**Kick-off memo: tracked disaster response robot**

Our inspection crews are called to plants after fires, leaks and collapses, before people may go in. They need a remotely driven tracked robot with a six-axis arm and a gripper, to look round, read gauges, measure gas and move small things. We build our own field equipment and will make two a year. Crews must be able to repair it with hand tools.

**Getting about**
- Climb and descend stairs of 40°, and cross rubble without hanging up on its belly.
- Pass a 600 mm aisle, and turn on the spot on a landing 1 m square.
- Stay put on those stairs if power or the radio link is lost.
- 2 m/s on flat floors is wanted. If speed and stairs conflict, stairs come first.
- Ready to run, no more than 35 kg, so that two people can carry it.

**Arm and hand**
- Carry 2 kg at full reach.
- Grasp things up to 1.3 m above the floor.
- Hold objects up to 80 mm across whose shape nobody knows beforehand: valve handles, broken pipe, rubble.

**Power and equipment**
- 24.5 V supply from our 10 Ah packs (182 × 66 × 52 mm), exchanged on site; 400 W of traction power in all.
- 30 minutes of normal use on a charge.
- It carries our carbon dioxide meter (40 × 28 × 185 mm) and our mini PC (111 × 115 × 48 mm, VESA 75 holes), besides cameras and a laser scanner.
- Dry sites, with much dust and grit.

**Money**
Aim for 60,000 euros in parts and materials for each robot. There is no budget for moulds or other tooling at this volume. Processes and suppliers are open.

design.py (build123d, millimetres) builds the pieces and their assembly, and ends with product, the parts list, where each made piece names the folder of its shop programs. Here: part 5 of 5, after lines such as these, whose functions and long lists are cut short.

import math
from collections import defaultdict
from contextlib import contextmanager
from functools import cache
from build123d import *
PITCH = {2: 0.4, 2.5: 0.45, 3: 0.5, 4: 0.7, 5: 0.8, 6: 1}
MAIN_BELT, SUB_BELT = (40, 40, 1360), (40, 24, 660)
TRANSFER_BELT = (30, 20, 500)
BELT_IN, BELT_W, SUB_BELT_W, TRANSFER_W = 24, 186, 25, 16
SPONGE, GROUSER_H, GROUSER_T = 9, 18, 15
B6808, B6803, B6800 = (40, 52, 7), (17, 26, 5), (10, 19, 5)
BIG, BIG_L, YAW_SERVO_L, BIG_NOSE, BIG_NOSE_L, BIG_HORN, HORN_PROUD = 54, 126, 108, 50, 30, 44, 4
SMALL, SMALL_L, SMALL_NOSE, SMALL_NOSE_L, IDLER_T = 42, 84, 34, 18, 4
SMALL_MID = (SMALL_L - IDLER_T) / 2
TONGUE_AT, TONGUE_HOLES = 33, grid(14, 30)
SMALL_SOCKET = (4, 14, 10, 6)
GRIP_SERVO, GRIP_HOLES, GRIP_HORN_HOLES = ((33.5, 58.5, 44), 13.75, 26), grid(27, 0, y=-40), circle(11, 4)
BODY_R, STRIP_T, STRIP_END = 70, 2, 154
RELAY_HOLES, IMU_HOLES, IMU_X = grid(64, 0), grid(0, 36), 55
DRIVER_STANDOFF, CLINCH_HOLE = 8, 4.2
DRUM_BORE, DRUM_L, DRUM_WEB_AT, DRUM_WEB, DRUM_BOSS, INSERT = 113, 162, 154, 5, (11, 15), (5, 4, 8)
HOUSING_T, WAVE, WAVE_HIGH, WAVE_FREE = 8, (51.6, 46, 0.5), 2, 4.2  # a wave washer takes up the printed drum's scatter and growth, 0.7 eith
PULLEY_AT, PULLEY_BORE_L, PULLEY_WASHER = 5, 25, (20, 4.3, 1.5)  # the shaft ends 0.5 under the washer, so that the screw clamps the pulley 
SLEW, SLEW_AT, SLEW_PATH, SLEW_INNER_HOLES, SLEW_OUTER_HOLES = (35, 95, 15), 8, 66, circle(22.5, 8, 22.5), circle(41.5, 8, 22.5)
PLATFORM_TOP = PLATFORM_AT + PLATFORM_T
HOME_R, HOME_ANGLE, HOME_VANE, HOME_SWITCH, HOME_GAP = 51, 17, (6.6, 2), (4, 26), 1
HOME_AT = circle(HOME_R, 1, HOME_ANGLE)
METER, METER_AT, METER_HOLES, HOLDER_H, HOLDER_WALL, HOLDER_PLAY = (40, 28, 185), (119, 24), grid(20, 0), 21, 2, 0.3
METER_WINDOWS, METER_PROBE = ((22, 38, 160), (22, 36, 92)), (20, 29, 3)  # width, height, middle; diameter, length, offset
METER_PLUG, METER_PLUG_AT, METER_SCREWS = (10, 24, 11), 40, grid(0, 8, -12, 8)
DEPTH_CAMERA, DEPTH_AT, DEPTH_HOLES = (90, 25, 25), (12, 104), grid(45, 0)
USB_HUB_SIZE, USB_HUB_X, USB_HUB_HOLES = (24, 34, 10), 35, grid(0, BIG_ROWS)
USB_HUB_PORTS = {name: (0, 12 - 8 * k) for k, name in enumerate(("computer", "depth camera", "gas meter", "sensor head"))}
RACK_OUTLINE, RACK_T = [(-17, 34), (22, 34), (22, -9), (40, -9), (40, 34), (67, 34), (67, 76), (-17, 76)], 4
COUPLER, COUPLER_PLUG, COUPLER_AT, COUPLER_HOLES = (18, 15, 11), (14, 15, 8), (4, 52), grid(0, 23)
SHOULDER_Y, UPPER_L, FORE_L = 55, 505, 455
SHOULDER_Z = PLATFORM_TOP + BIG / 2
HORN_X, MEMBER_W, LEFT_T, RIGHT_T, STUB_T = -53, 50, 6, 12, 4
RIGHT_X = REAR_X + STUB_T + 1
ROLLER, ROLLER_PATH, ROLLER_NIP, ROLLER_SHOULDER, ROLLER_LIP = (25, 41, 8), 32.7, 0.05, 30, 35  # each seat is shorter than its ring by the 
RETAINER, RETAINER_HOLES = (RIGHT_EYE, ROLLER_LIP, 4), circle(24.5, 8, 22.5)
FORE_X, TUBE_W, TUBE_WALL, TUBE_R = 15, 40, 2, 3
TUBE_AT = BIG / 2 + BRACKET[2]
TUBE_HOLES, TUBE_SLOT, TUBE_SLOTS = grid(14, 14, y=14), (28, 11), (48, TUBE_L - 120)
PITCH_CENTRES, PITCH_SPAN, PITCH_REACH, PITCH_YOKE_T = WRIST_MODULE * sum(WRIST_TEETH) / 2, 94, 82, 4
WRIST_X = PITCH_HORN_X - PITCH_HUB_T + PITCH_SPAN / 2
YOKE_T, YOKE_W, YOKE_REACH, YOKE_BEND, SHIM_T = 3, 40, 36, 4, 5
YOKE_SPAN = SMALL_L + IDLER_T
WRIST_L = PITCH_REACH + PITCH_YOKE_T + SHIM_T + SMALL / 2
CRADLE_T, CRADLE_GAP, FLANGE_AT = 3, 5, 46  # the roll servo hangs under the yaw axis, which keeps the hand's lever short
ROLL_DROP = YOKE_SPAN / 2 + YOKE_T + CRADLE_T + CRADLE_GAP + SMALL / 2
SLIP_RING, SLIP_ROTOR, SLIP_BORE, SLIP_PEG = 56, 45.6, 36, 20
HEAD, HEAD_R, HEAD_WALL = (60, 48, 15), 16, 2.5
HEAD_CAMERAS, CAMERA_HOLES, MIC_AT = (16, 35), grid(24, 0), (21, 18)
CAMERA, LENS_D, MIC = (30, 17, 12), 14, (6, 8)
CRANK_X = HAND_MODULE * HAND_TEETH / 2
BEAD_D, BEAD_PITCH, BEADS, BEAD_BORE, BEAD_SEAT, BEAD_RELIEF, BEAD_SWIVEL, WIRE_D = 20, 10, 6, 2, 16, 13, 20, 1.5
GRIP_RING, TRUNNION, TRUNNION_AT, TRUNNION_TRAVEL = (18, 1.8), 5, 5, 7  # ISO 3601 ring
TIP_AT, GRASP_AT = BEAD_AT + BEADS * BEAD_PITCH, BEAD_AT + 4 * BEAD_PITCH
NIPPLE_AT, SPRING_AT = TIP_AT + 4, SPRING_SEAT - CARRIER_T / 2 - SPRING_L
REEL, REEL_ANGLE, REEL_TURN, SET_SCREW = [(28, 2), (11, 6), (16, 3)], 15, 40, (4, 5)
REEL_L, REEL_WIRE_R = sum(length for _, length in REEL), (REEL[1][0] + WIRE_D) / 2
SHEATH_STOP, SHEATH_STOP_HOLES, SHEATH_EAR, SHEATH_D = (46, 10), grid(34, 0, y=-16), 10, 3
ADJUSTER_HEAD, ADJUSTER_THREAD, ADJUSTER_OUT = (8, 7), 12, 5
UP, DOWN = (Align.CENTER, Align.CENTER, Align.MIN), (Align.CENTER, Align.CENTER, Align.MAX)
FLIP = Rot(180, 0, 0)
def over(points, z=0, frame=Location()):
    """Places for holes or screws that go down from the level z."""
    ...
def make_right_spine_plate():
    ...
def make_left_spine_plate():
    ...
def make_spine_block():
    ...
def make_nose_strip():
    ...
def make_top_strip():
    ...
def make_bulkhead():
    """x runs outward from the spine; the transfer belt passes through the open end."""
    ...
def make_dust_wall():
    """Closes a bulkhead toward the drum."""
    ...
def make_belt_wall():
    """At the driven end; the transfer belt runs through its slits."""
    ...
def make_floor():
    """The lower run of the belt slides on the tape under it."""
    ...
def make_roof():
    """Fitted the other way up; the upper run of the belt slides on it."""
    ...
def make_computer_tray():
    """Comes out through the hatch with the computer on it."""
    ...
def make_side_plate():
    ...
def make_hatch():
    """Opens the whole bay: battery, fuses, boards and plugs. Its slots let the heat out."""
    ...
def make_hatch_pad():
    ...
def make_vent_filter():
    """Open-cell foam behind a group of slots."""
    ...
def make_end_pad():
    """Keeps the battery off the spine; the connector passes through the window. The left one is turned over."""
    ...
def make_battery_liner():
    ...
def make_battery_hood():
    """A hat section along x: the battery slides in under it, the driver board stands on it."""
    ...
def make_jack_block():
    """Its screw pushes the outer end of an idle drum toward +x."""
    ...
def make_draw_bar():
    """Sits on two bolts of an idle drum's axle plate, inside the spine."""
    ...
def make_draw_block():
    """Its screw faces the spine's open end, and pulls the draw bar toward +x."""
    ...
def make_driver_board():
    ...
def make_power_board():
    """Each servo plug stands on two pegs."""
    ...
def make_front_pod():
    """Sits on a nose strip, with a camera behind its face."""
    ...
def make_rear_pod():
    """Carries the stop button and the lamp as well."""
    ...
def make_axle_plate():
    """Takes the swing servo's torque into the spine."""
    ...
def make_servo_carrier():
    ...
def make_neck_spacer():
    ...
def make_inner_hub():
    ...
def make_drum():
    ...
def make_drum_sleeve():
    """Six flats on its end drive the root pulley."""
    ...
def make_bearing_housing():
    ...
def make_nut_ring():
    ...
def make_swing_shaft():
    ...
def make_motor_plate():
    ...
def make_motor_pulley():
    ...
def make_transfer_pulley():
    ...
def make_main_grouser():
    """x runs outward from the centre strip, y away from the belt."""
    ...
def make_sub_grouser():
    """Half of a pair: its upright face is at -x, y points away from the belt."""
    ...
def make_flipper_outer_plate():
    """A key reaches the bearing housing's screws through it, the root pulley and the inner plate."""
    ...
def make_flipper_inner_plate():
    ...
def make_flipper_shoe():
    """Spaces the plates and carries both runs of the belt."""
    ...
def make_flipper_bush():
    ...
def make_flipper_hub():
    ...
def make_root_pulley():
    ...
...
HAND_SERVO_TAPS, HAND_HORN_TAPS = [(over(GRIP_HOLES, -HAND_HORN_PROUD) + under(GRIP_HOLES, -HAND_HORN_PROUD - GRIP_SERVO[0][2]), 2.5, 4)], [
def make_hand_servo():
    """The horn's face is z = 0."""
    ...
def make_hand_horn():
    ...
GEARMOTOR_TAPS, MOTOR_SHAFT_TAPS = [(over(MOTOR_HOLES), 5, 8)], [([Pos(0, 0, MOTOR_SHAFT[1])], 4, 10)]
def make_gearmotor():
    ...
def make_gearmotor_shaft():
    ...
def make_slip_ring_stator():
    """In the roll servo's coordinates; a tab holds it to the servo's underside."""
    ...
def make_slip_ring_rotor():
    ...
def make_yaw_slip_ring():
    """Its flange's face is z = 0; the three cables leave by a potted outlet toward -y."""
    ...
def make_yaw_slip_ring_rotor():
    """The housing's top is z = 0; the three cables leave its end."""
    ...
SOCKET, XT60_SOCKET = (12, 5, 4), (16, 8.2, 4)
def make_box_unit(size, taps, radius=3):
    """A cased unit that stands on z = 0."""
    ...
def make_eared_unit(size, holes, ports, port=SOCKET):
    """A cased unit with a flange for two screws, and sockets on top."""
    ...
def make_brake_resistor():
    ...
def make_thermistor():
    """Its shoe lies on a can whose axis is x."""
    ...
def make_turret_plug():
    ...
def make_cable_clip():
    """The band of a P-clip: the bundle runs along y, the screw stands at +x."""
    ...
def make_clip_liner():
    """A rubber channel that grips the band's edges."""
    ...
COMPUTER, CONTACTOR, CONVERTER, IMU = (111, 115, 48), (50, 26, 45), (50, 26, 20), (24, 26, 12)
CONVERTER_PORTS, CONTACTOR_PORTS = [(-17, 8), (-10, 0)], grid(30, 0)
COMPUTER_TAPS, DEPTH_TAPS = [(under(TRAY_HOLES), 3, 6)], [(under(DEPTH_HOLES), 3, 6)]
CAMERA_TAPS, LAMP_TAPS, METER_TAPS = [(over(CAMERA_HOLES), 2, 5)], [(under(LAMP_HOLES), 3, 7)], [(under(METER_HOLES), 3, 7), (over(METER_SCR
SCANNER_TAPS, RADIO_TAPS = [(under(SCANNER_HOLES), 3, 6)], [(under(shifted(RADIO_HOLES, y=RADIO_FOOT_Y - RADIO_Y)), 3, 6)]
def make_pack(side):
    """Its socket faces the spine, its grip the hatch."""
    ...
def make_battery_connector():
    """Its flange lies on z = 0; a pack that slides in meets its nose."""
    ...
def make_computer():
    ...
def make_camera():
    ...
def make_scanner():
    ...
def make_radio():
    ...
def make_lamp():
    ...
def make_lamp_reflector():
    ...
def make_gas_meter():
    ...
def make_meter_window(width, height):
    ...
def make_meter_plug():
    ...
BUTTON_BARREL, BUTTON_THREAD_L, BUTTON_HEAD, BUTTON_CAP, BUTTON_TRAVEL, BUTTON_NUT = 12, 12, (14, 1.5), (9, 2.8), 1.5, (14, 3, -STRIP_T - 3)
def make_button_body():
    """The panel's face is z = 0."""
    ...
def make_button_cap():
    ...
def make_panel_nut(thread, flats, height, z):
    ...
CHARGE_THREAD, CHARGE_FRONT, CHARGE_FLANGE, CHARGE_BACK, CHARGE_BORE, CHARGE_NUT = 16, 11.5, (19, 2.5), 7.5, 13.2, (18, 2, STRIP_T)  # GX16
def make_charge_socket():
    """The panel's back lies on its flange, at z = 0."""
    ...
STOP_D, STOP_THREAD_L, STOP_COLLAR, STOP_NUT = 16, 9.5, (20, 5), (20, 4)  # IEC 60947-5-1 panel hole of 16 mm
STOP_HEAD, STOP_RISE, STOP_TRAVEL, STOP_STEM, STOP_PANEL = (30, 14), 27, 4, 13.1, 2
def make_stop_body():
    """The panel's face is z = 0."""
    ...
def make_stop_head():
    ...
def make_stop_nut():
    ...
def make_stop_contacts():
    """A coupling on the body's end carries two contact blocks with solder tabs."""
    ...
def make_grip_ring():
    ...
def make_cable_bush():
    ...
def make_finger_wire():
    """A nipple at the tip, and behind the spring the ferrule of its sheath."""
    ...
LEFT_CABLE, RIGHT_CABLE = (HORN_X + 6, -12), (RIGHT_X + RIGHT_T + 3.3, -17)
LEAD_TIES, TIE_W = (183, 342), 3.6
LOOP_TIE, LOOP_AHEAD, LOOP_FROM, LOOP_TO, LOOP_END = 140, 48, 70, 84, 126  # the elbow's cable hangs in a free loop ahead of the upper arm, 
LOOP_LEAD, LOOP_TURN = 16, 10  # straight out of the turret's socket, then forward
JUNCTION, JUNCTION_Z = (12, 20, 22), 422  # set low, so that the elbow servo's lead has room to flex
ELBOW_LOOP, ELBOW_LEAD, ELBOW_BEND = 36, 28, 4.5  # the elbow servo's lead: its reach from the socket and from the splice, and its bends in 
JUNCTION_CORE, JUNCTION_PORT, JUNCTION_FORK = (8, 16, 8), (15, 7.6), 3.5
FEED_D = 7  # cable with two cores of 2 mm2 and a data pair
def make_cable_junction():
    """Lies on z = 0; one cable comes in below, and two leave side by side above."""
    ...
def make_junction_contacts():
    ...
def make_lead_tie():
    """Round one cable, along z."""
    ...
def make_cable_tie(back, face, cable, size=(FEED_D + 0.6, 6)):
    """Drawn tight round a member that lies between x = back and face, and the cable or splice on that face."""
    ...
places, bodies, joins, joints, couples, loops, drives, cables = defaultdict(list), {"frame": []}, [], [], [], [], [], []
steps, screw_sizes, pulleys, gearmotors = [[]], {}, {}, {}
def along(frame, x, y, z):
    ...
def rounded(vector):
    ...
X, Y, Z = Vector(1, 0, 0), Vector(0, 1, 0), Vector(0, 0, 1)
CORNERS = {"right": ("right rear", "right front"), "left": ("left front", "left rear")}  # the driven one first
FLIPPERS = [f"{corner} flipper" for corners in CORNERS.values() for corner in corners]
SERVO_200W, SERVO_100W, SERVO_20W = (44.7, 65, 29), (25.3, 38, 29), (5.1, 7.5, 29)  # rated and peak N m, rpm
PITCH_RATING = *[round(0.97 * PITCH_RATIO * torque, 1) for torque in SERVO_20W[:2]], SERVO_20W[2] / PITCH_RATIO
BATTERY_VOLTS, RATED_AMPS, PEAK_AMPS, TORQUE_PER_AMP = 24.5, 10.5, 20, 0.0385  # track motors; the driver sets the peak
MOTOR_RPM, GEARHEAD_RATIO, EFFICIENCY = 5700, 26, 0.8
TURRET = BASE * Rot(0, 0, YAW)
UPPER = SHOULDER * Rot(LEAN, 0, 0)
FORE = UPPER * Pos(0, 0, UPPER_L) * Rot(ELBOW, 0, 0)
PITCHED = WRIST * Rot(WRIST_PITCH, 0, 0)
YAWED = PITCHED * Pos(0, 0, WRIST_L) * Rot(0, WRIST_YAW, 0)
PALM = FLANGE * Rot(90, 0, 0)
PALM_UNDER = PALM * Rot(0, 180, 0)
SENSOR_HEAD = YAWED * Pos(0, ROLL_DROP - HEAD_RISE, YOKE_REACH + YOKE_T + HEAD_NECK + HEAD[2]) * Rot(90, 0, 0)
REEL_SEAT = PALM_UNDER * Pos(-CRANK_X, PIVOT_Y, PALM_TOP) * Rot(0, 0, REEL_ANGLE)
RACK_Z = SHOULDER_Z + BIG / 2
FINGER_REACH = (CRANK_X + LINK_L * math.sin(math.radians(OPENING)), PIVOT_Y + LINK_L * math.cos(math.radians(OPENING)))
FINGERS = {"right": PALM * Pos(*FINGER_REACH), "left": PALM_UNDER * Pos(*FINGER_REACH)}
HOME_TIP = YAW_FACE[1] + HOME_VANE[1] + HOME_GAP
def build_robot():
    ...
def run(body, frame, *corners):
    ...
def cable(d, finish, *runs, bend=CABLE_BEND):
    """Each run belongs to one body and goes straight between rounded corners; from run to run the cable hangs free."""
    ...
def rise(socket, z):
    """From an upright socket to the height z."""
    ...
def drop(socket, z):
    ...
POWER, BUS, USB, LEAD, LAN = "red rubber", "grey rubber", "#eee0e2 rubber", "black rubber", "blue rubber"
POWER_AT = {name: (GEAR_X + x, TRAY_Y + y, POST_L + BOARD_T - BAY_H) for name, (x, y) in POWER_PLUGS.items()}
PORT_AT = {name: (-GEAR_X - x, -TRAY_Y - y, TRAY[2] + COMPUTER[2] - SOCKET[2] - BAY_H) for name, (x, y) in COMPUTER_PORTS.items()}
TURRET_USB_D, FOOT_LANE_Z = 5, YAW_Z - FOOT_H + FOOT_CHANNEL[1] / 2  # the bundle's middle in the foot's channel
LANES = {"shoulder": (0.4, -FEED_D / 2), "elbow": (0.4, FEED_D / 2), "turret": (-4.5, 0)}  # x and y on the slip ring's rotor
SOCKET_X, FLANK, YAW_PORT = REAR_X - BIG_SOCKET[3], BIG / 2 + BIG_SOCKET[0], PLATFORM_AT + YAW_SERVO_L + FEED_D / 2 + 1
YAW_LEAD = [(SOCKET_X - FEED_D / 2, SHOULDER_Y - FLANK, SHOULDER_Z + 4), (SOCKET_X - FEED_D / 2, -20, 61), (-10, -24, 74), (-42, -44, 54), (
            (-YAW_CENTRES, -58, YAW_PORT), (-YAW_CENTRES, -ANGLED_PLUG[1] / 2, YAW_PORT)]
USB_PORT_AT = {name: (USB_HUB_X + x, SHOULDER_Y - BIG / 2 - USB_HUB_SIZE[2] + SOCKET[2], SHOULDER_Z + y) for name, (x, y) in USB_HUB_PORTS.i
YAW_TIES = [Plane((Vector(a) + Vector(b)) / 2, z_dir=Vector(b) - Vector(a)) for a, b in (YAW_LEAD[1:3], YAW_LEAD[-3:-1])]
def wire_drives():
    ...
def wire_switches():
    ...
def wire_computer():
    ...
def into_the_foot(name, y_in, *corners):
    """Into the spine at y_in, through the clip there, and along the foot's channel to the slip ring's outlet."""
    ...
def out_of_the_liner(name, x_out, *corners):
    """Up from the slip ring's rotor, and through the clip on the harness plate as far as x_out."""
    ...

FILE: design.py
def wire_arm():
    # The three cables to the turret end on each side of the yaw slip ring
    feed_x, feed_z, coupler_z = SOCKET_X + FEED_D / 2, SHOULDER_Z - 4.5, RACK_Z + RACK_T + COUPLER[2] / 2
    cable(FEED_D, LEAD, into_the_foot("shoulder", -26, *rise(POWER_AT["shoulder"], 38), (85, -52, 38), (48, -26, 42)))
    cable(FEED_D, LEAD, out_of_the_liner("shoulder", feed_x, (feed_x, LANES["shoulder"][1], feed_z), (feed_x, SHOULDER_Y - FLANK, feed_z)))
    cable(FEED_D, BUS, run("yaw", TURRET, *YAW_LEAD[:2], YAW_TIES[0].origin, *YAW_LEAD[2:]))
    cable(2, LEAD, run("yaw", TURRET, *rise((*HOME_AT[0], HOME_TIP + HOME_SWITCH[1]), SHOULDER_Z - 6), (HOME_AT[0][0] + 1, SHOULDER_Y - BIG / 2, SHOULDER_Z - 6)))
    cable(FEED_D, LEAD, into_the_foot("elbow", -25, *rise(POWER_AT["elbow"], 20), (84, -63, 42), (48, -26, 19)))
    cable(FEED_D, LEAD, out_of_the_liner("elbow", feed_x, (feed_x, COUPLER_AT[1], coupler_z), (COUPLER_AT[0] + COUPLER[0] / 2 + COUPLER_PLUG[0], COUPLER_AT[1], coupler_z)))
    outlet = Vector(COUPLER_AT[0] - COUPLER[0] / 2, COUPLER_AT[1], coupler_z)
    loop = (LEFT_CABLE[0], LOOP_AHEAD, LOOP_FROM), (LEFT_CABLE[0], LOOP_AHEAD, LOOP_TO), (*LEFT_CABLE, LOOP_END)
    cable(FEED_D, LEAD, run("yaw", TURRET, outlet, outlet - X * LOOP_LEAD, outlet + (-LOOP_LEAD - LOOP_TURN, LOOP_TURN)),
          run("shoulder", UPPER, *loop, *[(*LEFT_CABLE, z + s * TIE_W / 2) for z in LEAD_TIES for s in (-1, 1)], (*LEFT_CABLE, JUNCTION_Z - JUNCTION_CORE[0] / 2)))
    junction = JUNCTION_Z + JUNCTION_CORE[0] / 2
    to_elbow, to_wrist = ((LEFT_CABLE[0], LEFT_CABLE[1] + way * JUNCTION_FORK) for way in (1, -1))
    cable(FEED_D, LEAD, run("shoulder", UPPER, (*to_elbow, junction), (*to_elbow, junction + ELBOW_LEAD), (LEFT_CABLE[0] + 3, 16, UPPER_L - 41)),
          run("elbow", FORE, (10, FLANK + ELBOW_LOOP, -4), (SOCKET_X, FLANK + ELBOW_LOOP, -4), (SOCKET_X, FLANK, -4)), bend=ELBOW_BEND)
    low, high = TUBE_AT + TUBE_SLOTS[0], TUBE_AT + TUBE_SLOTS[1]
    port_x, hug, edge = FORE_X + TONGUE_AT - SMALL_SOCKET[3], SMALL / 2 + 2.6, SMALL_SOCKET[1] / 2  # angled plugs keep the leads inside the yokes' sweep
    cable(5, BUS, run("shoulder", UPPER, (*to_wrist, junction), (*to_wrist, junction + 21), (LEFT_CABLE[0] + 3, -66, UPPER_L - 15), (LEFT_CABLE[0] + 5, -56, UPPER_L + 25)),
          run("elbow", FORE, (-22, 0, low - 20), (FORE_X - 6, 0, low + 15), (FORE_X - 6, -10, low + 70), (FORE_X, -10, high - 70), (FORE_X, 0, high - 24), (port_x + 2, 0, high + 8),
              (port_x - 1, -hug, high + 38), (port_x, -hug, FORE_L - edge)))
    axle, cheek, socket = FORE_L - PITCH_CENTRES, PITCH_SPAN / 2 + PITCH_YOKE_T + 7, SMALL_SOCKET[3] - SMALL_MID
    cable(4, LEAD, run("elbow", FORE, (port_x, hug, FORE_L - edge), (port_x, hug, axle - 40), (WRIST_X + cheek, 0, axle - 40), (WRIST_X + cheek, 0, axle - 16)),
          run("wrist pitch", PITCHED, (cheek, 0, 14), (cheek, 0, 45), (cheek, socket, PITCH_REACH - 5), (hug, socket, PITCH_REACH - 5), (hug, socket, WRIST_L - edge)))
    cheek, roll_z = YOKE_SPAN / 2 + YOKE_T + 7, FLANGE_AT - SMALL_L + SMALL_SOCKET[3]
    cable(4, LEAD, run("wrist pitch", PITCHED, (-hug, socket, WRIST_L - edge), (-hug, socket, PITCH_REACH - 5), (-hug + 12, -cheek, PITCH_REACH - 5), (-3, -cheek, WRIST_L - 16)),
          run("wrist yaw", YAWED, (0, -cheek, 14), (0, -cheek, 24), (24, -cheek, 35), (22.5, 20, 32), (27, 45, 20), (hug + CRADLE_T, ROLL_DROP, 0), (hug + CRADLE_T, ROLL_DROP, roll_z)))
    cable(4, LEAD, run("wrist yaw", YAWED, (-hug - CRADLE_T, ROLL_DROP, roll_z), (-hug - CRADLE_T, ROLL_DROP, FLANGE_AT - SMALL_NOSE_L)))
    for side in (PALM, PALM_UNDER):
        cable(4, LEAD, run("wrist roll", side, (SLIP_ROTOR / 2, -2, 0), (48, -2, 0), (48, 26, 0), (CRANK_X + GRIP_SERVO[0][0] / 2, 26, 0)))

def wire_sensors():
    top, low, high = PLATFORM_TOP, TUBE_AT + TUBE_SLOTS[0], TUBE_AT + TUBE_SLOTS[1]
    camera_x, meter = DEPTH_AT[0] - DEPTH_CAMERA[0] / 2, (METER_AT[0], METER_AT[1] - METER[1] / 2 - METER_PLUG[2] + 4, top + HOLDER_WALL + METER_PLUG_AT - METER_PLUG[1] / 2)
    port = lambda name, y: (USB_PORT_AT[name], (USB_HUB_X, y, USB_PORT_AT[name][2]))
    cable(TURRET_USB_D, LEAD, into_the_foot("turret", -41, *rise(PORT_AT["turret"], 26), (-54, 54, 21), (-48, 11, 23)))
    cable(TURRET_USB_D, LEAD, out_of_the_liner("turret", 56, (48, -33, 103), *port("computer", -30)[::-1]))
    cable(4, LEAD, run("yaw", TURRET, *port("depth camera", 0), (6, 16, 66), (-29, 18, top + 56), (-29, 84, top + 56), (camera_x - 14, DEPTH_AT[1], top + 45),
                       (camera_x - 14, DEPTH_AT[1], top + 12), (camera_x, DEPTH_AT[1], top + 12)))
    cable(4, LEAD, run("yaw", TURRET, *port("gas meter", -10), (68, -14, top - 2), *drop(meter, top - 2)))
    back, clear = -HEAD_WALL - CAMERA[2], RIGHT_CABLE[0] + RETAINER[2] - 1
    cable(4, USB, run("yaw", TURRET, *port("sensor head", 2), (60, -6, top - 8), (74, 14, top - 13), *drop((clear, SHOULDER_Y, SHOULDER_Z - 22), top - 13)),
          run("shoulder", UPPER, (clear, 0, 22), (clear, 0, 40), (*RIGHT_CABLE, 90), (*RIGHT_CABLE, UPPER_L - 70), (clear, RIGHT_CABLE[1], UPPER_L - 35), (clear, RIGHT_CABLE[1], UPPER_L + 20)),
          run("elbow", FORE, (FORE_X + 36, 0, low - 12), (FORE_X + 6, 0, low + 10), (FORE_X + 6, 10, low + 70), (FORE_X, 10, high - 70), (FORE_X - 6, 0, high - 8), (-18, 0, high + 4),
              (-16, -42, high + 26), (-42, -48, high), (-80, -40, high + 42), (-58, -20, high + 82)),
          run("wrist yaw", SENSOR_HEAD, (-44, back - 14, HEAD_CAMERAS[0]), (-4, back - 14, HEAD_CAMERAS[0]), (-4, back, HEAD_CAMERAS[0])))
    cable(2, LEAD, run("wrist yaw", SENSOR_HEAD, (6, back, HEAD_CAMERAS[0]), (6, back - 8, HEAD_CAMERAS[0]), (6, back - 8, HEAD_CAMERAS[1]), (6, back, HEAD_CAMERAS[1])))
    cable(1.5, LEAD, run("wrist yaw", SENSOR_HEAD, (-10, back, HEAD_CAMERAS[0] + 5), (-10, back - 6, HEAD_CAMERAS[0] + 5), (-MIC_AT[0], back - 6, MIC_AT[1]), (-MIC_AT[0], -MIC[1], MIC_AT[1])))


def wire_fingers():
    """From the reel each half of the wire runs through its adjuster, and on in a lined Bowden sheath, whose loop rolls as the finger moves."""
    r, z, mouth = REEL_WIRE_R, SHEATH_STOP[1] / 2, SHEATH_STOP[0] / 2 + ADJUSTER_OUT + 2
    cable(WIRE_D, "stainless steel", run("reel", REEL_SEAT, (-r, 0, z), (r, 0, z)))
    for side, s, turn in (("right", -1, (-60, 8, 27)), ("left", 1, (42, 8, 32))):
        cable(WIRE_D, "stainless steel", run("wrist roll", REEL_SEAT, (-s * r, 0, z), (-s * r, s * r, z), (s * mouth, s * r, z)))
        leave, loop = run("wrist roll", REEL_SEAT, (s * mouth, s * r, z), (s * (mouth + 15), s * r, z)), run("wrist roll", PALM_UNDER, turn, (s * 61, 8, 0), (s * 61, 26, 0))
        cable(SHEATH_D, LEAD, ("wrist roll", leave[1] + loop[1]), run(f"{side} finger", FINGERS[side] * FINGER_ROOT, (0, 0, SPRING_AT - 8), (0, 0, SPRING_AT - 4)))


def made(material, finish, **words):
    return {"material": material, "finish": finish, **words}


def bought(name, finish, grams, taps=(), material="aluminium", **words):
    threads = [{"male": False, "d": m, "pitch": PITCH[m], "from": rounded(at.position), "to": rounded((at * Pos(0, 0, -depth)).position)} for ats, m, depth in taps for at in ats]
    return {"bought": name, "material": material, "finish": finish, "grams": grams, **({"threads": threads} if threads else {}), **words}


def thread(male, d, pitch, start, end):
    return [{"male": male, "d": d, "pitch": pitch, "from": [0, 0, start], "to": [0, 0, end]}]


def push_button(piece, action, finish):
    name = f"panel push button 12 mm, {action}, flush, 2 A"
    return {piece: {**bought(name, "stainless steel", 5, material="stainless steel 304"), "threads": thread(True, BUTTON_BARREL, 0.75, -BUTTON_THREAD_L, 0)},
            f"{piece} cap": bought(name, finish, 0.8, material="stainless steel 304"),
            f"{piece} nut": {**bought(name, "nickel", 1.1, material="brass"), "threads": thread(False, BUTTON_BARREL, 0.75, BUTTON_NUT[2], -STRIP_T)}}


ALU, ALU_HARD, ALU_SHEET, ACETAL, NYLON = "aluminium 6061-T6", "aluminium 7075-T6", "aluminium 5052-H32", "acetal (POM)", "PA12"
PP, STEEL_SHEET = "PP", "steel DC01"
CARBON = "phenolic laminate"
BLACK, BRIGHT, GREEN = "black anodised", "aluminium", "#55a98a plastic"
MADE = {
    **dict.fromkeys(["Right spine plate", "Left spine plate", "Side plate", "Bearing housing", "Arm foot", "Platform", "Servo riser", "Idler stub",
                     "Bearing retainer", "Stub cap", "Harness plate", "Pitch hub"], made(ALU, BLACK)),
    **dict.fromkeys(["Nose strip", "Top strip", "Hatch"], made(ALU_SHEET, BLACK)),
    **dict.fromkeys(["Spine block", "Bulkhead", "Floor", "Servo carrier", "Neck spacer", "Inner hub", "Motor plate", "Motor pulley", "Flipper inner plate",
                     "Flipper outer plate", "Strut", "Strut collar", "Elbow bracket", "Wrist shim", "Palm root", "Palm plate", "Crank", "Finger link", "Link post",
                     "Finger carrier", "Clamp plate", "Axle plate", "Jack block", "Nut ring", "Tip spacer", "Computer tray", "Draw bar", "Draw block", "Elbow strap",
                     "Sheath stop"], made(ALU, BRIGHT)),
    "Roof": made(PP, "black plastic"),
    "Home vane": made(STEEL_SHEET, "blackened steel"),
    "Cable liner": made(ACETAL, "black plastic"),
    **dict.fromkeys(["Battery hood", "Wrist yoke", "Pitch yoke", "Roll cradle"], made(ALU_SHEET, BRIGHT)),
    **dict.fromkeys(["Drum sleeve", "Flipper hub", "Pitch axle", "Reel"], made(ALU_HARD, BRIGHT)),
    **dict.fromkeys(["Yaw gear", "Finger gear", "Pitch gear"], made(ALU_HARD, BLACK)),
    **dict.fromkeys(["Yaw pinion", "Pitch pinion"], made("steel C45", "blackened steel")),
    "Swing shaft": made("alloy steel 42CrMo4", "blackened steel"),
    "Tip axle": made("stainless steel 303", "stainless steel"),
    "Pivot bush": made("brass C360", "brass"),
    "Finger spring": made("spring steel", "bright steel"),
    **dict.fromkeys(["Transfer pulley", "Root pulley", "Tip pulley", "Flipper shoe", "Flipper bush"], made(ACETAL, "white plastic")),
    **dict.fromkeys(["Drum", "Front pod", "Rear pod", "Servo cap", "Pinion guard", "Meter holder", "Bead", "Fingertip", "Finger back"], made(NYLON, "black plastic")),
    "Sensor head": made(NYLON, "#a4a3a8 plastic"),
    **dict.fromkeys(["Left member", "Right member", "Member cover"], made(CARBON, "#2c2c2e plastic")),
    "Forearm": made(CARBON, "#62626b plastic"),
    **dict.fromkeys(["Main grouser", "Sub grouser"], made("foam", GREEN)),
    **dict.fromkeys(["Hatch pad", "End pad", "Battery liner", "Dust wall", "Belt wall", "Vent filter", "Finger pad"], made("foam", "black plastic")),
    **dict.fromkeys(["Driver board", "Power board"], made("FR4", "green plastic")),
}
SERVO_200, SERVO_100 = (f"servo actuator 24 V {watts} W, brushless, cycloidal reducer 502:1, driver and two encoders, RS-485" for watts in (200, 100))
SERVO_20 = "servo actuator 24 V 20 W, reducer 303.75:1, driver and encoders, RS-485"
SERVO_GRIP = "servo actuator 24 V 2.4 A, gearbox 272:1, 9.2 N m stall, RS-485"
GEARMOTOR = f"brushed DC motor 24 V 200 W with two-stage planetary gearbox {GEARHEAD_RATIO}:1, power-off spring brake 0.5 N m 24 V 7 W and 500-count encoder"
SLIP, STOP = "through-bore slip ring 36 x 56, 6 ways of 3 A", "emergency stop button 16 mm, 30 mm head, twist release, 2 NC"
YAW_SLIP = "capsule slip ring 25 x 66, 56 gold ways of 2 A, wired as pairs of poles for 20 A, 16 A and 6 A, two RS-485 pairs and USB 3, with cables"
ROLLER_NAME, CLIP = "crossed roller bearing 25 x 41 x 8, split outer ring, static 3.83 kN", "rubber-lined P-clip for 15 mm, band 12 wide, hole for M5, DIN 3016"
CONNECTOR = "latching cable connector, 2 poles of 20 A and 4 of 5 A, flanged socket and plug"
SPLITTER = "Y splice for 7 mm cable, crimps in a self-adhesive cover"
CHARGE = "GX aviation connector, 16 mm panel socket, 4 pins, 125 V, 5 A"
GAS_METER, LED_LAMP, SLEW_NAME = "handheld carbon dioxide meter, USB 5 V", "LED lamp 12 V 3 W", "bolted crossed roller bearing 35 x 95 x 15, static 22.3 kN"
BOUGHT = {
    "Servo 200 W": bought(SERVO_200, "#35373c paint", 800, big_servo_taps(BIG_L)),
    "Servo 200 W horn": bought(SERVO_200, BLACK, 55, BIG_HORN_TAPS),
    "Servo 100 W": bought(SERVO_100, "#35373c paint", 675, big_servo_taps(YAW_SERVO_L)),
    "Servo 100 W horn": bought(SERVO_100, BLACK, 55, BIG_HORN_TAPS),
    "Servo 100 W plug": bought(SERVO_100, "black plastic", 3, material="PA6"),
    "Wrist servo": bought(SERVO_20, "#35373c paint", 320, SMALL_TAPS),
    "Wrist servo horn": bought(SERVO_20, BLACK, 20, SMALL_HORN_TAPS),
    "Wrist servo idler": bought(SERVO_20, BLACK, 9, IDLER_TAPS),
    **dict.fromkeys(["Grip servo", "Reel servo"], bought(SERVO_GRIP, BLACK, 156, HAND_SERVO_TAPS)),
    **dict.fromkeys(["Grip servo horn", "Reel servo horn"], bought(SERVO_GRIP, BRIGHT, 9, HAND_HORN_TAPS)),
    "Wire adjuster": {**bought("Bowden cable adjusting screw M5 x 12 for a 3 mm sheath", "nickel", 3.5, material="brass"), "threads": thread(True, 5, PITCH[5], -ADJUSTER_THREAD, 0)},
    "Adjuster nut": {"bought": "ISO4035 M5"},
    "Set screw": {"bought": f"ISO4026 M{SET_SCREW[0]}x{SET_SCREW[1]}"},
    "Grip ring": {"bought": f"ORING {GRIP_RING[0]}x{GRIP_RING[1]}"},
    "Gearmotor": bought(GEARMOTOR, "steel", 1880, GEARMOTOR_TAPS, "steel"),
    "Gearmotor shaft": bought(GEARMOTOR, "steel", 45, MOTOR_SHAFT_TAPS, "steel"),
    "Slip ring": bought(SLIP, BLACK, 35),
    "Slip ring rotor": bought(SLIP, BRIGHT, 25),
    "Yaw slip ring": bought(YAW_SLIP, BLACK, 55),
    "Yaw slip ring rotor": bought(YAW_SLIP, BLACK, 25),
    "Main belt": bought("timing belt T10, 186 wide, endless, 1360 long, nylon-faced teeth, with 9 mm sponge backing", GREEN, 1600, material="rubber", flexible=True),
    "Sub belt": bought("timing belt T10, 25 wide, endless, 660 long, with 9 mm sponge backing", GREEN, 105, material="rubber", flexible=True),
    "Transfer belt": bought("timing belt T10, 16 wide, endless, 500 long, 50 teeth", "black rubber", 39, material="rubber", flexible=True),
    "Slide tape": bought("self-adhesive UHMW polyethylene slide tape 180 x 1, cut to length", "white plastic", 65, material="HDPE"),
    "Bearing 6808 inner ring": bought("sealed thin section bearing 6808, 40 x 52 x 7", "ground steel", 13, material="bearing steel"),
    "Bearing 6808 outer ring": bought("sealed thin section bearing 6808, 40 x 52 x 7", "ground steel", 19, material="bearing steel"),
    **{f"Bearing {size} {ring} ring": {"bought": f"BEARING {size}"} for size in (6803, 6800) for ring in ("inner", "outer")},
    "Bearing RB2508 outer ring": bought(ROLLER_NAME, "ground steel", 29, material="bearing steel"),
    "Bearing RB2508 inner ring": bought(ROLLER_NAME, "ground steel", 21, material="bearing steel"),
    "Yaw bearing outer ring": bought(SLEW_NAME, "ground steel", 371, material="bearing steel"),
    "Yaw bearing inner ring": bought(SLEW_NAME, "ground steel", 249, [(over(SLEW_INNER_HOLES, SLEW[2]), 4, SLEW[2])], "bearing steel"),
    "Battery": bought("slide-in lithium-polymer battery 6S 24.5 V 10 Ah in a hard case, with protection board, remote switch input, charge port, 60 A fuse and thermistor", "blue plastic", 1450, material="PC"),
    "Power pack": bought("slide-in lithium-ion power pack 19 V 100 Wh with protection board, remote switch input, charge port, 5 A fuse and thermistor", "grey plastic", 750, material="ABS"),
    "Battery connector": bought("blind-mate battery connector, panel plug with floating flange, 2 poles of 60 A and 4 of 5 A, side outlets", "yellow plastic", 12, material="PA6"),
    "Cable bush": bought("slit rubber cable grommet for a 14 mm hole, bore 8", "black rubber", 1, material="rubber"),
    "Computer": bought("mini PC 19 V 25 W with fan, USB, a USB-C port of 1.5 A, two LAN ports, RS-485, a digital input and a watchdog relay", "dark grey paint", 560, COMPUTER_TAPS),
    "Contactor": bought("DC changeover contactor 80 A, coil 24 V 3 W", "black plastic", 130, material="PA6"),
    "Brake resistor": bought("braking resistor 2.2 ohm 100 W in an aluminium case, with thermal fuse and lead", BRIGHT, 115),
    "Motor thermistor": bought("surface temperature sensor NTC 10k on an aluminium shoe, with lead", BRIGHT, 1),
    "USB hub": bought("four-port USB 3 hub 5 V in a flanged case, fed by USB-C at 1.5 A, with locking sockets of 0.9 A", "#7d8a80 plastic", 12, material="ABS"),
    "Turret socket": bought(CONNECTOR, "black plastic", 5, material="PA6"),
    "Turret plug": bought(CONNECTOR, "black plastic", 3, material="PA6"),
    "Cable clip": bought(CLIP, "zinc steel", 6.6, material="steel"),
    "Cable clip liner": bought(CLIP, "black rubber", 1.6, material="rubber"),
    "Converter": bought("DC-DC converter 19 V to 12 V 3 A, potted", BRIGHT, 55),
    "Inertial unit": bought("inertial measuring unit, USB 5 V", "red paint", 15),
    "Radio": bought("wireless LAN bridge 802.11ac, 12 V 5 W", "#6b6c78 plastic", 90, RADIO_TAPS, "ABS"),
    "Laser scanner": bought("laser scanner 270 degrees, 12 V 4 W, LAN", "#3a3a42 plastic", 130, SCANNER_TAPS, "PC"),
    "Depth camera": bought("stereo depth camera, USB 5 V", BRIGHT, 72, DEPTH_TAPS),
    "Fisheye camera": bought("fisheye camera 180 degrees, USB 5 V", "black plastic", 18, CAMERA_TAPS),
    "Thermal camera": bought("thermal camera, USB 5 V", "#b9a874 paint", 15, CAMERA_TAPS),
    "Microphone": bought("miniature microphone in a 6 mm barrel, with lead", BRIGHT, 1),
    "Gas meter": bought(GAS_METER, "white plastic", 170, METER_TAPS, "ABS"),
    "Gas meter plug": bought(GAS_METER, "black plastic", 3, material="ABS"),
    "Gas meter grille": bought(GAS_METER, "#9aa39b plastic", 1, material="ABS"),
    "Gas meter display": bought(GAS_METER, "#7f9486 plastic", 1, material="PC"),
    "Lamp": bought(LED_LAMP, BLACK, 28, LAMP_TAPS),
    "Lamp reflector": bought(LED_LAMP, "#e6e4d8 plastic", 2, material="PC"),
    "Stop button": {**bought(STOP, "black plastic", 5, material="PA6"), "threads": thread(True, STOP_D, 1, -STOP_THREAD_L, 0)},
    "Stop button head": bought(STOP, "red plastic", 6, material="PA6"),
    "Stop button nut": {**bought(STOP, "grey plastic", 1.5, material="PA6"), "threads": thread(False, STOP_D, 1, -STOP_PANEL - STOP_NUT[1], -STOP_PANEL)},
    "Stop button contacts": bought(STOP, "grey plastic", 5, material="PA6"),
    **push_button("Main switch", "latching", "red paint"),
    **push_button("Start button", "momentary", "stainless steel"),
    "Charge socket": {**bought(CHARGE, "nickel", 11.8, material="zinc"), "threads": thread(True, CHARGE_THREAD, 1, 0, CHARGE_FRONT)},
    "Charge socket nut": {**bought(CHARGE, "nickel", 1.4, material="brass"), "threads": thread(False, CHARGE_THREAD, 1, STRIP_T, STRIP_T + CHARGE_NUT[1])},
    "Home switch": bought("inductive proximity switch, 4 mm barrel, range 1.5 mm, 24 V, with lead", "stainless steel", 3, material="stainless steel 304"),
    "Finger wire": bought("steel wire rope 1.5 mm with swaged nipple and Bowden ferrule", "stainless steel", 2.5, material="stainless steel 304"),
    "Cable junction": bought(SPLITTER, "white plastic", 3, material="PA6"),
    "Junction contacts": bought(SPLITTER, "brass", 3, material="brass"),
    **dict.fromkeys(["Left cable tie", "Splice tie"], bought("cable tie 3.6 x 140, nylon, 180 N", "white plastic", 0.6, material="PA6", flexible=True)),
    "Right cable tie": bought("cable tie 3.6 x 200, nylon, 180 N", "white plastic", 0.7, material="PA6", flexible=True),
    "Lead tie": bought("cable tie 3.6 x 100, nylon, 180 N", "white plastic", 0.3, material="PA6", flexible=True),
    "Hexagon standoff": bought("hexagon standoff M3 x 10, female-female, 5.5 across flats, brass", "brass", 1.76, [([FLIP, Pos(0, 0, POST_L)], POST_M, POST_L / 2)], "brass"),
    "Large washer": bought("penny washer M4, 20 x 1.5, zinc steel", "zinc steel", 3.5, material="steel"),
    "Wave washer": bought(f"wave spring washer for a 52 mm bearing seat, 51.6 x 46 x 0.5, 80 N at {WAVE_HIGH} high, {WAVE_FREE} free", "bright steel", 1.7, material="spring steel", flexible=True),
    "Clinch standoff": {"bought": f"STANDOFF M3x{DRIVER_STANDOFF}"},
    "Threaded insert": {"bought": f"INSERT M{INSERT[1]}x{INSERT[2]}"},
    "Lock nut": {"bought": "ISO4035 M4"},
    "Washer": {"bought": "ISO7089 M5"},
    "Plain washer": {"bought": "ISO7089 M4"},
    "Small washer": {"bought": "ISO7089 M3"},
    "Dowel pin": bought("hardened dowel pin 4 m6 x 12, steel, ISO 8734", "ground steel", 1.18, material="hardened steel, 60 HRC"),
    "Tapping screw": {"bought": "TAPPING 2.9x9.5"},
}


def joints_below(joint):
    return 0 if joint["on"] == "frame" else 1 + joints_below(next(other for other in joints if other["moves"] == joint["on"]))


def copies(name, piece):
    return [at * piece for at in places[name]]


def screw_copies(kind, m, length):
    return copies(f"{kind} screw M{m}x{length}", make_hexagon_screw(m, length) if kind == "Hexagon" else make_screw(kind, m, length))


if __name__ == "__main__":
    build_robot()
    for wire in (wire_drives, wire_switches, wire_computer, wire_arm, wire_sensors, wire_fingers):
        wire()
    assembly = Compound(children=[
        *copies("Right spine plate", make_right_spine_plate()),  # Right spine plate
        *copies("End pad", make_end_pad()),  # End pad
        *copies("Jack block", make_jack_block()),  # Jack block
        *copies("Draw block", make_draw_block()),  # Draw block
        *copies("Draw bar", make_draw_bar()),  # Draw bar
        *copies("Servo carrier", make_servo_carrier()),  # Servo carrier
        *copies("Swing shaft", make_swing_shaft()),  # Swing shaft
        *copies("Inner hub", make_inner_hub()),  # Inner hub
        *copies("Transfer pulley", make_transfer_pulley()),  # Transfer pulley
        *copies("Neck spacer", make_neck_spacer()),  # Neck spacer
        *copies("Drum sleeve", make_drum_sleeve()),  # Drum sleeve
        *copies("Drum", make_drum()),  # Drum
        *copies("Axle plate", make_axle_plate()),  # Axle plate
        *copies("Motor plate", make_motor_plate()),  # Motor plate
        *copies("Motor pulley", make_motor_pulley()),  # Motor pulley
        *copies("Bulkhead", make_bulkhead()),  # Bulkhead
        *copies("Belt wall", make_belt_wall()),  # Belt wall
        *copies("Dust wall", make_dust_wall()),  # Dust wall
        *copies("Spine block", make_spine_block()),  # Spine block
        *copies("Arm foot", make_arm_foot()),  # Arm foot
        *copies("Left spine plate", make_left_spine_plate()),  # Left spine plate
        *copies("Floor", make_floor()),  # Floor
        *copies("Battery liner", make_battery_liner()),  # Battery liner
        *copies("Battery hood", make_battery_hood()),  # Battery hood
        *copies("Driver board", make_driver_board()),  # Driver board
        *copies("Power board", make_power_board()),  # Power board
        *copies("Roof", make_roof()),  # Roof
        *copies("Computer tray", make_computer_tray()),  # Computer tray
        *copies("Rear pod", make_rear_pod()),  # Rear pod
        *copies("Nose strip", make_nose_strip()),  # Nose strip
        *copies("Front pod", make_front_pod()),  # Front pod
        *copies("Top strip", make_top_strip()),  # Top strip
        *copies("Main grouser", make_main_grouser()),  # Main grouser
        *copies("Side plate", make_side_plate()),  # Side plate
        *copies("Bearing housing", make_bearing_housing()),  # Bearing housing
        *copies("Nut ring", make_nut_ring()),  # Nut ring
        *copies("Hatch", make_hatch()),  # Hatch
        *copies("Hatch pad", make_hatch_pad()),  # Hatch pad
        *copies("Vent filter", make_vent_filter()),  # Vent filter
        *copies("Flipper inner plate", make_flipper_inner_plate()),  # Flipper inner plate
        *copies("Flipper bush", make_flipper_bush()),  # Flipper bush
        *copies("Flipper shoe", make_flipper_shoe()),  # Flipper shoe
        *copies("Tip axle", make_tip_axle()),  # Tip axle
        *copies("Tip pulley", make_tip_pulley()),  # Tip pulley
        *copies("Tip spacer", make_tip_spacer()),  # Tip spacer
        *copies("Root pulley", make_root_pulley()),  # Root pulley
        *copies("Sub grouser", make_sub_grouser()),  # Sub grouser
        *copies("Flipper hub", make_flipper_hub()),  # Flipper hub
        *copies("Flipper outer plate", make_flipper_outer_plate()),  # Flipper outer plate
        *copies("Yaw gear", make_yaw_gear()),  # Yaw gear
        *copies("Home vane", make_home_vane()),  # Home vane
        *copies("Left member", make_left_member()),  # Left member
        *copies("Idler stub", make_idler_stub()),  # Idler stub
        *copies("Elbow bracket", make_elbow_bracket()),  # Elbow bracket
        *copies("Elbow strap", make_elbow_strap()),  # Elbow strap
        *copies("Forearm", make_forearm()),  # Forearm
        *copies("Clamp plate", make_clamp_plate()),  # Clamp plate
        *copies("Pitch axle", make_pitch_axle()),  # Pitch axle
        *copies("Pitch pinion", make_pitch_pinion()),  # Pitch pinion
        *copies("Pitch gear", make_pitch_gear()),  # Pitch gear
        *copies("Pitch hub", make_pitch_hub()),  # Pitch hub
        *copies("Pitch yoke", make_pitch_yoke()),  # Pitch yoke
        *copies("Wrist yoke", make_wrist_yoke()),  # Wrist yoke
        *copies("Roll cradle", make_roll_cradle()),  # Roll cradle
        *copies("Wrist shim", make_wrist_shim()),  # Wrist shim
        *copies("Sensor head", make_sensor_head()),  # Sensor head
        *copies("Palm root", make_palm_root()),  # Palm root
        *copies("Palm plate", make_palm_plate()),  # Palm plate
        *copies("Reel", make_reel()),  # Reel
        *copies("Sheath stop", make_sheath_stop()),  # Sheath stop
        *copies("Finger carrier", make_finger_carrier()),  # Finger carrier
        *copies("Bead", make_bead()),  # Bead
        *copies("Fingertip", make_fingertip()),  # Fingertip
        *copies("Finger spring", make_finger_spring()),  # Finger spring
        *copies("Finger back", make_finger_back()),  # Finger back
        *copies("Finger pad", make_finger_pad()),  # Finger pad
        *copies("Crank", make_crank()),  # Crank
        *copies("Finger gear", make_finger_gear()),  # Finger gear
        *copies("Pivot bush", make_pivot_bush()),  # Pivot bush
        *copies("Finger link", make_finger_link()),  # Finger link
        *copies("Link post", make_link_post()),  # Link post
        *copies("Strut collar", make_strut_collar()),  # Strut collar

        *copies("Strut", make_strut()),  # Strut
        *copies("Right member", make_right_member()),  # Right member
        *copies("Member cover", make_member_cover()),  # Member cover
        *copies("Bearing retainer", make_bearing_retainer()),  # Bearing retainer
        *copies("Stub cap", make_stub_cap()),  # Stub cap
        *copies("Harness plate", make_harness_plate()),  # Harness plate
        *copies("Platform", make_platform()),  # Platform
        *copies("Cable liner", make_cable_liner()),  # Cable liner
        *copies("Servo riser", make_servo_riser()),  # Servo riser
        *copies("Yaw pinion", make_yaw_pinion()),  # Yaw pinion
        *copies("Pinion guard", make_pinion_guard()),  # Pinion guard
        *copies("Servo cap", make_servo_cap()),  # Servo cap
        *copies("Meter holder", make_meter_holder()),  # Meter holder
        *copies("Battery connector", make_battery_connector()),  # Battery connector
        *copies("Servo 200 W", make_big_servo(BIG_L)),  # Servo 200 W
        *copies("Servo 200 W horn", make_big_horn()),  # Servo 200 W horn
        *copies("Bearing 6808 inner ring", make_drum_bearing_ring(False)),  # Bearing 6808 inner ring
        *copies("Bearing 6808 outer ring", make_drum_bearing_ring(True)),  # Bearing 6808 outer ring
        *copies("Bearing 6803 inner ring", make_bearing_ring(B6803, False)),  # Bearing 6803 inner ring
        *copies("Bearing 6803 outer ring", make_bearing_ring(B6803, True)),  # Bearing 6803 outer ring
        *copies("Threaded insert", make_ring(*INSERT, DOWN)),  # Threaded insert
        *copies("Cable bush", make_cable_bush()),  # Cable bush
        *copies("Washer", make_ring(*WASHER_M5)),  # Washer
        *copies("Plain washer", make_ring(*WASHER_M4)),  # Plain washer
        *copies("Small washer", make_ring(*WASHER_M3)),  # Small washer
        *copies("Dowel pin", make_dowel_pin()),  # Dowel pin
        *copies("Slide tape", make_slide_tape()),  # Slide tape
        *copies("Lock nut", make_lock_nut(*THIN_NUT_M4)),  # Lock nut
        *copies("Gearmotor", make_gearmotor()),  # Gearmotor
        *copies("Gearmotor shaft", make_gearmotor_shaft()),  # Gearmotor shaft
        *copies("Large washer", make_ring(*PULLEY_WASHER)),  # Large washer
        *copies("Wave washer", make_wave_washer()),  # Wave washer
        *copies("Transfer belt", make_belt(TRANSFER_BELT, TRANSFER_W, 0)),  # Transfer belt
        *copies("Clinch standoff", make_ring(4.2, 3, DRIVER_STANDOFF)),  # Clinch standoff
        *copies("Contactor", make_eared_unit(CONTACTOR, RELAY_HOLES, CONTACTOR_PORTS, XT60_SOCKET)),  # Contactor
        *copies("Hexagon standoff", make_post_standoff()),  # Hexagon standoff
        *copies("Brake resistor", make_brake_resistor()),  # Brake resistor
        *copies("Motor thermistor", make_thermistor()),  # Motor thermistor
        *copies("Cable clip", make_cable_clip()),  # Cable clip
        *copies("Cable clip liner", make_clip_liner()),  # Cable clip liner
        *copies("Converter", make_eared_unit(CONVERTER, RELAY_HOLES, CONVERTER_PORTS)),  # Converter
        *copies("Computer", make_computer()),  # Computer
        *copies("Inertial unit", make_eared_unit(IMU, IMU_HOLES, [(0, 0)])),  # Inertial unit
        *copies("Fisheye camera", make_camera()),  # Fisheye camera
        *copies("Lamp", make_lamp()),  # Lamp
        *copies("Lamp reflector", make_lamp_reflector()),  # Lamp reflector
        *copies("Stop button", make_stop_body()),  # Stop button
        *copies("Stop button head", make_stop_head()),  # Stop button head
        *copies("Stop button nut", make_stop_nut()),  # Stop button nut
        *copies("Stop button contacts", make_stop_contacts()),  # Stop button contacts
        *copies("Tapping screw", make_tapping_screw()),  # Tapping screw
        *copies("Laser scanner", make_scanner()),  # Laser scanner
        *copies("Radio", make_radio()),  # Radio
        *copies("Main switch", make_button_body()),  # Main switch
        *copies("Main switch cap", make_button_cap()),  # Main switch cap
        *copies("Main switch nut", make_panel_nut(BUTTON_BARREL, *BUTTON_NUT)),  # Main switch nut
        *copies("Start button", make_button_body()),  # Start button
        *copies("Start button cap", make_button_cap()),  # Start button cap
        *copies("Start button nut", make_panel_nut(BUTTON_BARREL, *BUTTON_NUT)),  # Start button nut
        *copies("Charge socket", make_charge_socket()),  # Charge socket
        *copies("Charge socket nut", make_panel_nut(CHARGE_THREAD, *CHARGE_NUT)),  # Charge socket nut
        *copies("Main belt", make_belt(MAIN_BELT, BELT_W, SPONGE)),  # Main belt
        *copies("Battery", make_pack("right")),  # Battery
        *copies("Bearing 6800 inner ring", make_bearing_ring(B6800, False)),  # Bearing 6800 inner ring
        *copies("Bearing 6800 outer ring", make_bearing_ring(B6800, True)),  # Bearing 6800 outer ring
        *copies("Sub belt", make_belt(SUB_BELT, SUB_BELT_W, SPONGE)),  # Sub belt
        *copies("Power pack", make_pack("left")),  # Power pack
        *copies("Yaw bearing outer ring", make_yaw_bearing_ring(True)),  # Yaw bearing outer ring
        *copies("Yaw bearing inner ring", make_yaw_bearing_ring(False)),  # Yaw bearing inner ring
        *copies("Bearing RB2508 outer ring", make_roller_ring(ROLLER, ROLLER_PATH, True)),  # Bearing RB2508 outer ring
        *copies("Bearing RB2508 inner ring", make_roller_ring(ROLLER, ROLLER_PATH, False)),  # Bearing RB2508 inner ring
        *copies("Wrist servo", make_wrist_servo()),  # Wrist servo
        *copies("Wrist servo horn", make_wrist_horn()),  # Wrist servo horn
        *copies("Wrist servo idler", make_wrist_idler()),  # Wrist servo idler
        *copies("Slip ring", make_slip_ring_stator()),  # Slip ring
        *copies("Slip ring rotor", make_slip_ring_rotor()),  # Slip ring rotor
        *copies("Yaw slip ring", make_yaw_slip_ring()),  # Yaw slip ring
        *copies("Yaw slip ring rotor", make_yaw_slip_ring_rotor()),  # Yaw slip ring rotor
        *copies("Thermal camera", make_camera()),  # Thermal camera
        *copies("Microphone", make_ring(MIC[0], 0, MIC[1])),  # Microphone
        *copies("Reel servo", make_hand_servo()),  # Reel servo
        *copies("Reel servo horn", make_hand_horn()),  # Reel servo horn
        *copies("Grip servo", make_hand_servo()),  # Grip servo
        *copies("Grip servo horn", make_hand_horn()),  # Grip servo horn
        *copies("Wire adjuster", make_wire_adjuster()),  # Wire adjuster
        *copies("Adjuster nut", make_lock_nut(*THIN_NUT_M5)),  # Adjuster nut
        *copies("Set screw", make_set_screw()),  # Set screw
        *copies("Grip ring", make_grip_ring()),  # Grip ring
        *copies("Finger wire", make_finger_wire()),  # Finger wire
        *copies("Cable junction", make_cable_junction()),  # Cable junction
        *copies("Junction contacts", make_junction_contacts()),  # Junction contacts
        *copies("Left cable tie", make_cable_tie(HORN_X - LEFT_T, HORN_X, LEFT_CABLE)),  # Left cable tie
        *copies("Splice tie", make_cable_tie(HORN_X - LEFT_T, HORN_X, LEFT_CABLE, JUNCTION[:2])),  # Splice tie
        *copies("Right cable tie", make_cable_tie(RIGHT_X, RIGHT_X + RIGHT_T, RIGHT_CABLE)),  # Right cable tie
        *copies("Lead tie", make_lead_tie()),  # Lead tie
        *copies("USB hub", make_eared_unit(USB_HUB_SIZE, USB_HUB_HOLES, list(USB_HUB_PORTS.values()))),  # USB hub
        *copies("Turret socket", make_eared_unit(COUPLER, COUPLER_HOLES, [])),  # Turret socket
        *copies("Turret plug", make_turret_plug()),  # Turret plug
        *copies("Home switch", make_ring(HOME_SWITCH[0], 0, HOME_SWITCH[1])),  # Home switch
        *copies("Servo 100 W", make_big_servo(YAW_SERVO_L)),  # Servo 100 W
        *copies("Servo 100 W horn", make_big_horn()),  # Servo 100 W horn
        *copies("Servo 100 W plug", make_angled_plug()),  # Servo 100 W plug
        *copies("Gas meter", make_gas_meter()),  # Gas meter
        *copies("Gas meter plug", make_meter_plug()),  # Gas meter plug
        *copies("Gas meter grille", make_meter_window(*METER_WINDOWS[0][:2])),  # Gas meter grille
        *copies("Gas meter display", make_meter_window(*METER_WINDOWS[1][:2])),  # Gas meter display
        *copies("Depth camera", make_box_unit(DEPTH_CAMERA, DEPTH_TAPS, 5)),  # Depth camera
        *screw_copies("Button", 2.5, 6),  # Button screw M2.5x6
        *screw_copies("Button", 2.5, 8),  # Button screw M2.5x8
        *screw_copies("Button", 2.5, 12),  # Button screw M2.5x12
        *screw_copies("Button", 3, 5),  # Button screw M3x5
        *screw_copies("Button", 3, 6),  # Button screw M3x6
        *screw_copies("Button", 3, 8),  # Button screw M3x8
        *screw_copies("Button", 3, 10),  # Button screw M3x10
        *screw_copies("Button", 3, 12),  # Button screw M3x12
        *screw_copies("Button", 3, 14),  # Button screw M3x14
        *screw_copies("Button", 3, 16),  # Button screw M3x16
        *screw_copies("Button", 3, 20),  # Button screw M3x20
        *screw_copies("Button", 4, 8),  # Button screw M4x8
        *screw_copies("Button", 4, 10),  # Button screw M4x10
        *screw_copies("Button", 4, 12),  # Button screw M4x12
        *screw_copies("Button", 4, 14),  # Button screw M4x14
        *screw_copies("Button", 5, 8),  # Button screw M5x8
        *screw_copies("Button", 5, 10),  # Button screw M5x10
        *screw_copies("Button", 5, 12),  # Button screw M5x12
        *screw_copies("Button", 6, 12),  # Button screw M6x12
        *screw_copies("Cap", 2, 6),  # Cap screw M2x6
        *screw_copies("Cap", 3, 10),  # Cap screw M3x10
        *screw_copies("Cap", 4, 10),  # Cap screw M4x10
        *screw_copies("Cap", 4, 12),  # Cap screw M4x12
        *screw_copies("Cap", 4, 14),  # Cap screw M4x14
        *screw_copies("Cap", 4, 16),  # Cap screw M4x16
        *screw_copies("Cap", 4, 18),  # Cap screw M4x18
        *screw_copies("Cap", 4, 20),  # Cap screw M4x20
        *screw_copies("Cap", 4, 30),  # Cap screw M4x30
        *screw_copies("Cap", 4, 40),  # Cap screw M4x40
        *screw_copies("Countersunk", 3, 8),  # Countersunk screw M3x8
        *screw_copies("Countersunk", 3, 10),  # Countersunk screw M3x10
        *screw_copies("Countersunk", 3, 16),  # Countersunk screw M3x16
        *screw_copies("Countersunk", 4, 12),  # Countersunk screw M4x12
        *screw_copies("Countersunk", 4, 16),  # Countersunk screw M4x16
        *screw_copies("Countersunk", 5, 12),  # Countersunk screw M5x12
        *screw_copies("Countersunk", 5, 16),  # Countersunk screw M5x16
        *screw_copies("Hexagon", 5, 10),  # Hexagon screw M5x10
        *screw_copies("Hexagon", 5, 20),  # Hexagon screw M5x20
    ])

    product = {
        "name": "Tracked rescue robot with six-axis arm",
        "yearly": 2,
        "pieces": {**{name: {"folder": name.lower().replace(" ", "_"), **words} for name, words in MADE.items()}, **BOUGHT,
                   **{name: {"bought": f"{SCREW_KINDS[kind]} M{m}x{length}", "finish": "stainless steel"} for name, (kind, m, length) in screw_sizes.items()}},
        "bodies": bodies,
        # Screws in metal go in with medium threadlocker, but for those that set the tracks and those of hatches and noses
        "joins": joins,
        "joints": sorted(joints, key=joints_below),
        "loops": loops,
        "couples": couples,
        "drives": drives,
        "rolls": {"along": [0, 1, 0], "wheels": [[f"{corner} drum", pulleys[corner, "drum"]] for corners in CORNERS.values() for corner in corners]},
        "tools": [{"on": "Palm root-1", "at": rounded((PALM * Pos(0, FINGER_REACH[1] + GRASP_AT, 0)).position), "payload_kg": 2}],
        # Rails
        #   24.5 V: battery, 16 A in the mean and 40 A under heavy load; the computer keeps the sum of all drives under its 60 A fuse.
        #     Single cores of 6 mm2 lead to the power board and through the contactor. Each outlet has a fuse, a keyed plug and cores of 2 mm2 (20 A):
        #     20 A for each driver board, 15 A for each swing servo, 20 A for shoulder and yaw, 15 A for the elbow.
        #     Wrist and hand have 5 A, on a pair of 0.5 mm2 that runs in the elbow's cable up to the splice, and two 3 A ways of the hand's slip ring for each pole.
        #     The yaw slip ring has ways of 2 A side by side: ten for each pole of shoulder and yaw, eight for the elbow, three for wrist and hand; four more take RS-485, and ten the USB.
        #   19 V: power pack, 3.5 A behind its 5 A fuse, to the computer and the converter. 12 V: converter, 1 A, to lamp, radio and scanner.
        #   5 V: the computer's USB, 1.5 A in all; the turret's hub takes its 1.2 A from the USB-C port, whose CC wire has one of the ten ways. Each driver board makes its own for controller and encoder.
        #   What the drives feed back charges the battery. If it takes no charge, the power board's chopper holds the rail at 27 V, with up to 330 W into the brake resistor.
        #   The main switch lets both packs' protection boards turn their outputs on. Each pack has two pins of the charge socket, dead without a charger.
        # Motors, brakes and encoders
        #   Each track motor: the driver board in the bay where it lies, by a red cable; its encoder by a grey one; its brake, 0.3 A, and its thermistor by black ones.
        #     A shunt in the motor's lead and two comparators hold its current to 20 A in all four quadrants. From 70 deg C at the can, and by the winding's
        #     heat as summed from that current, the controller lowers the limit to the rated 10.5 A. The driver boards hang on one RS-485 line from the computer.
        #   The twelve servos hold their drivers and encoders. A second RS-485 line joins their supply on the power board, and runs on as a pair in each
        #     cable: to each swing servo; through the yaw slip ring to shoulder and yaw, and to elbow, three wrist servos, the hand's slip ring, grip and reel.
        # Sensors
        #   USB to the computer: both nose cameras, inertial unit, and through the yaw slip ring the turret's hub, which takes depth camera, gas meter and the hand's camera; that one's hub takes
        #     the thermal camera and the microphone. LAN: scanner and radio. The turret's home switch: the shoulder servo's input. The computer's fan is its own.
        # Start and stop
        #   The start button pulls in the contactor, and a relay that holds both from the battery's side, through one contact of the stop button; the other tells the computer.
        #     They drop at the stop, when the computer's watchdog relay opens (the operator's stop, a lost link, the main switch), and under 18 V or over 29 V.
        #     Only the start button brings the drives back, with their torque off and the track brakes still on.
        #   Each track brake takes its supply from behind the stop button, and its return through a transistor on its driver board. The controller lifts it once the motor
        #     holds the load, and sets it at rest, on overspeed and on a silent bus; a reset or a blown fuse sets it too. Either brake's driver reports this, and the other follows.
        #   The servos have no holding brakes: the dropped contactor lays 0.33 ohm across their rail, and arm and sub-tracks sink against their own motors.
        "cables": cables,
        "order": steps[0],
        "show": [
            {"move": {"roll": 250, **dict.fromkeys(FLIPPERS, 140)}, "seconds": 1.5},
            {"move": {"yaw": 35, "shoulder": -30, "elbow": -50, "wrist pitch": 60, "wrist yaw": -25}, "seconds": 1.4},
            {"move": {"grip": 42, "reel": REEL_TURN}, "seconds": 0.7},
            {"move": {"wrist roll": 90}, "seconds": 1.1},
            {"move": {"grip": 0, "reel": 0}, "seconds": 0.4},
            {"move": {"roll": 0, "yaw": 0, "shoulder": 0, "elbow": 0, "wrist pitch": 0, "wrist yaw": 0, "wrist roll": 0, **dict.fromkeys(FLIPPERS, 0)}, "seconds": 1.5},
        ],
        "spec": {"size": [520, None, None], "grams": 35000, "volts": BATTERY_VOLTS, "watts": 400, "run_hours": 0.5,
                 "loads": [{"joint": "shoulder", "newton_metres": SERVO_200W[1]}, {"joint": "elbow", "newton_metres": SERVO_200W[0]},
                           {"joint": FLIPPERS[0], "newton_metres": SERVO_200W[0]}, {"joint": "wrist pitch", "newton_metres": PITCH_RATING[1]},
                           {"on": "Finger back-2", "newtons": 60, "way": rounded(along(PALM, 1, 0, 0))}]},
    }
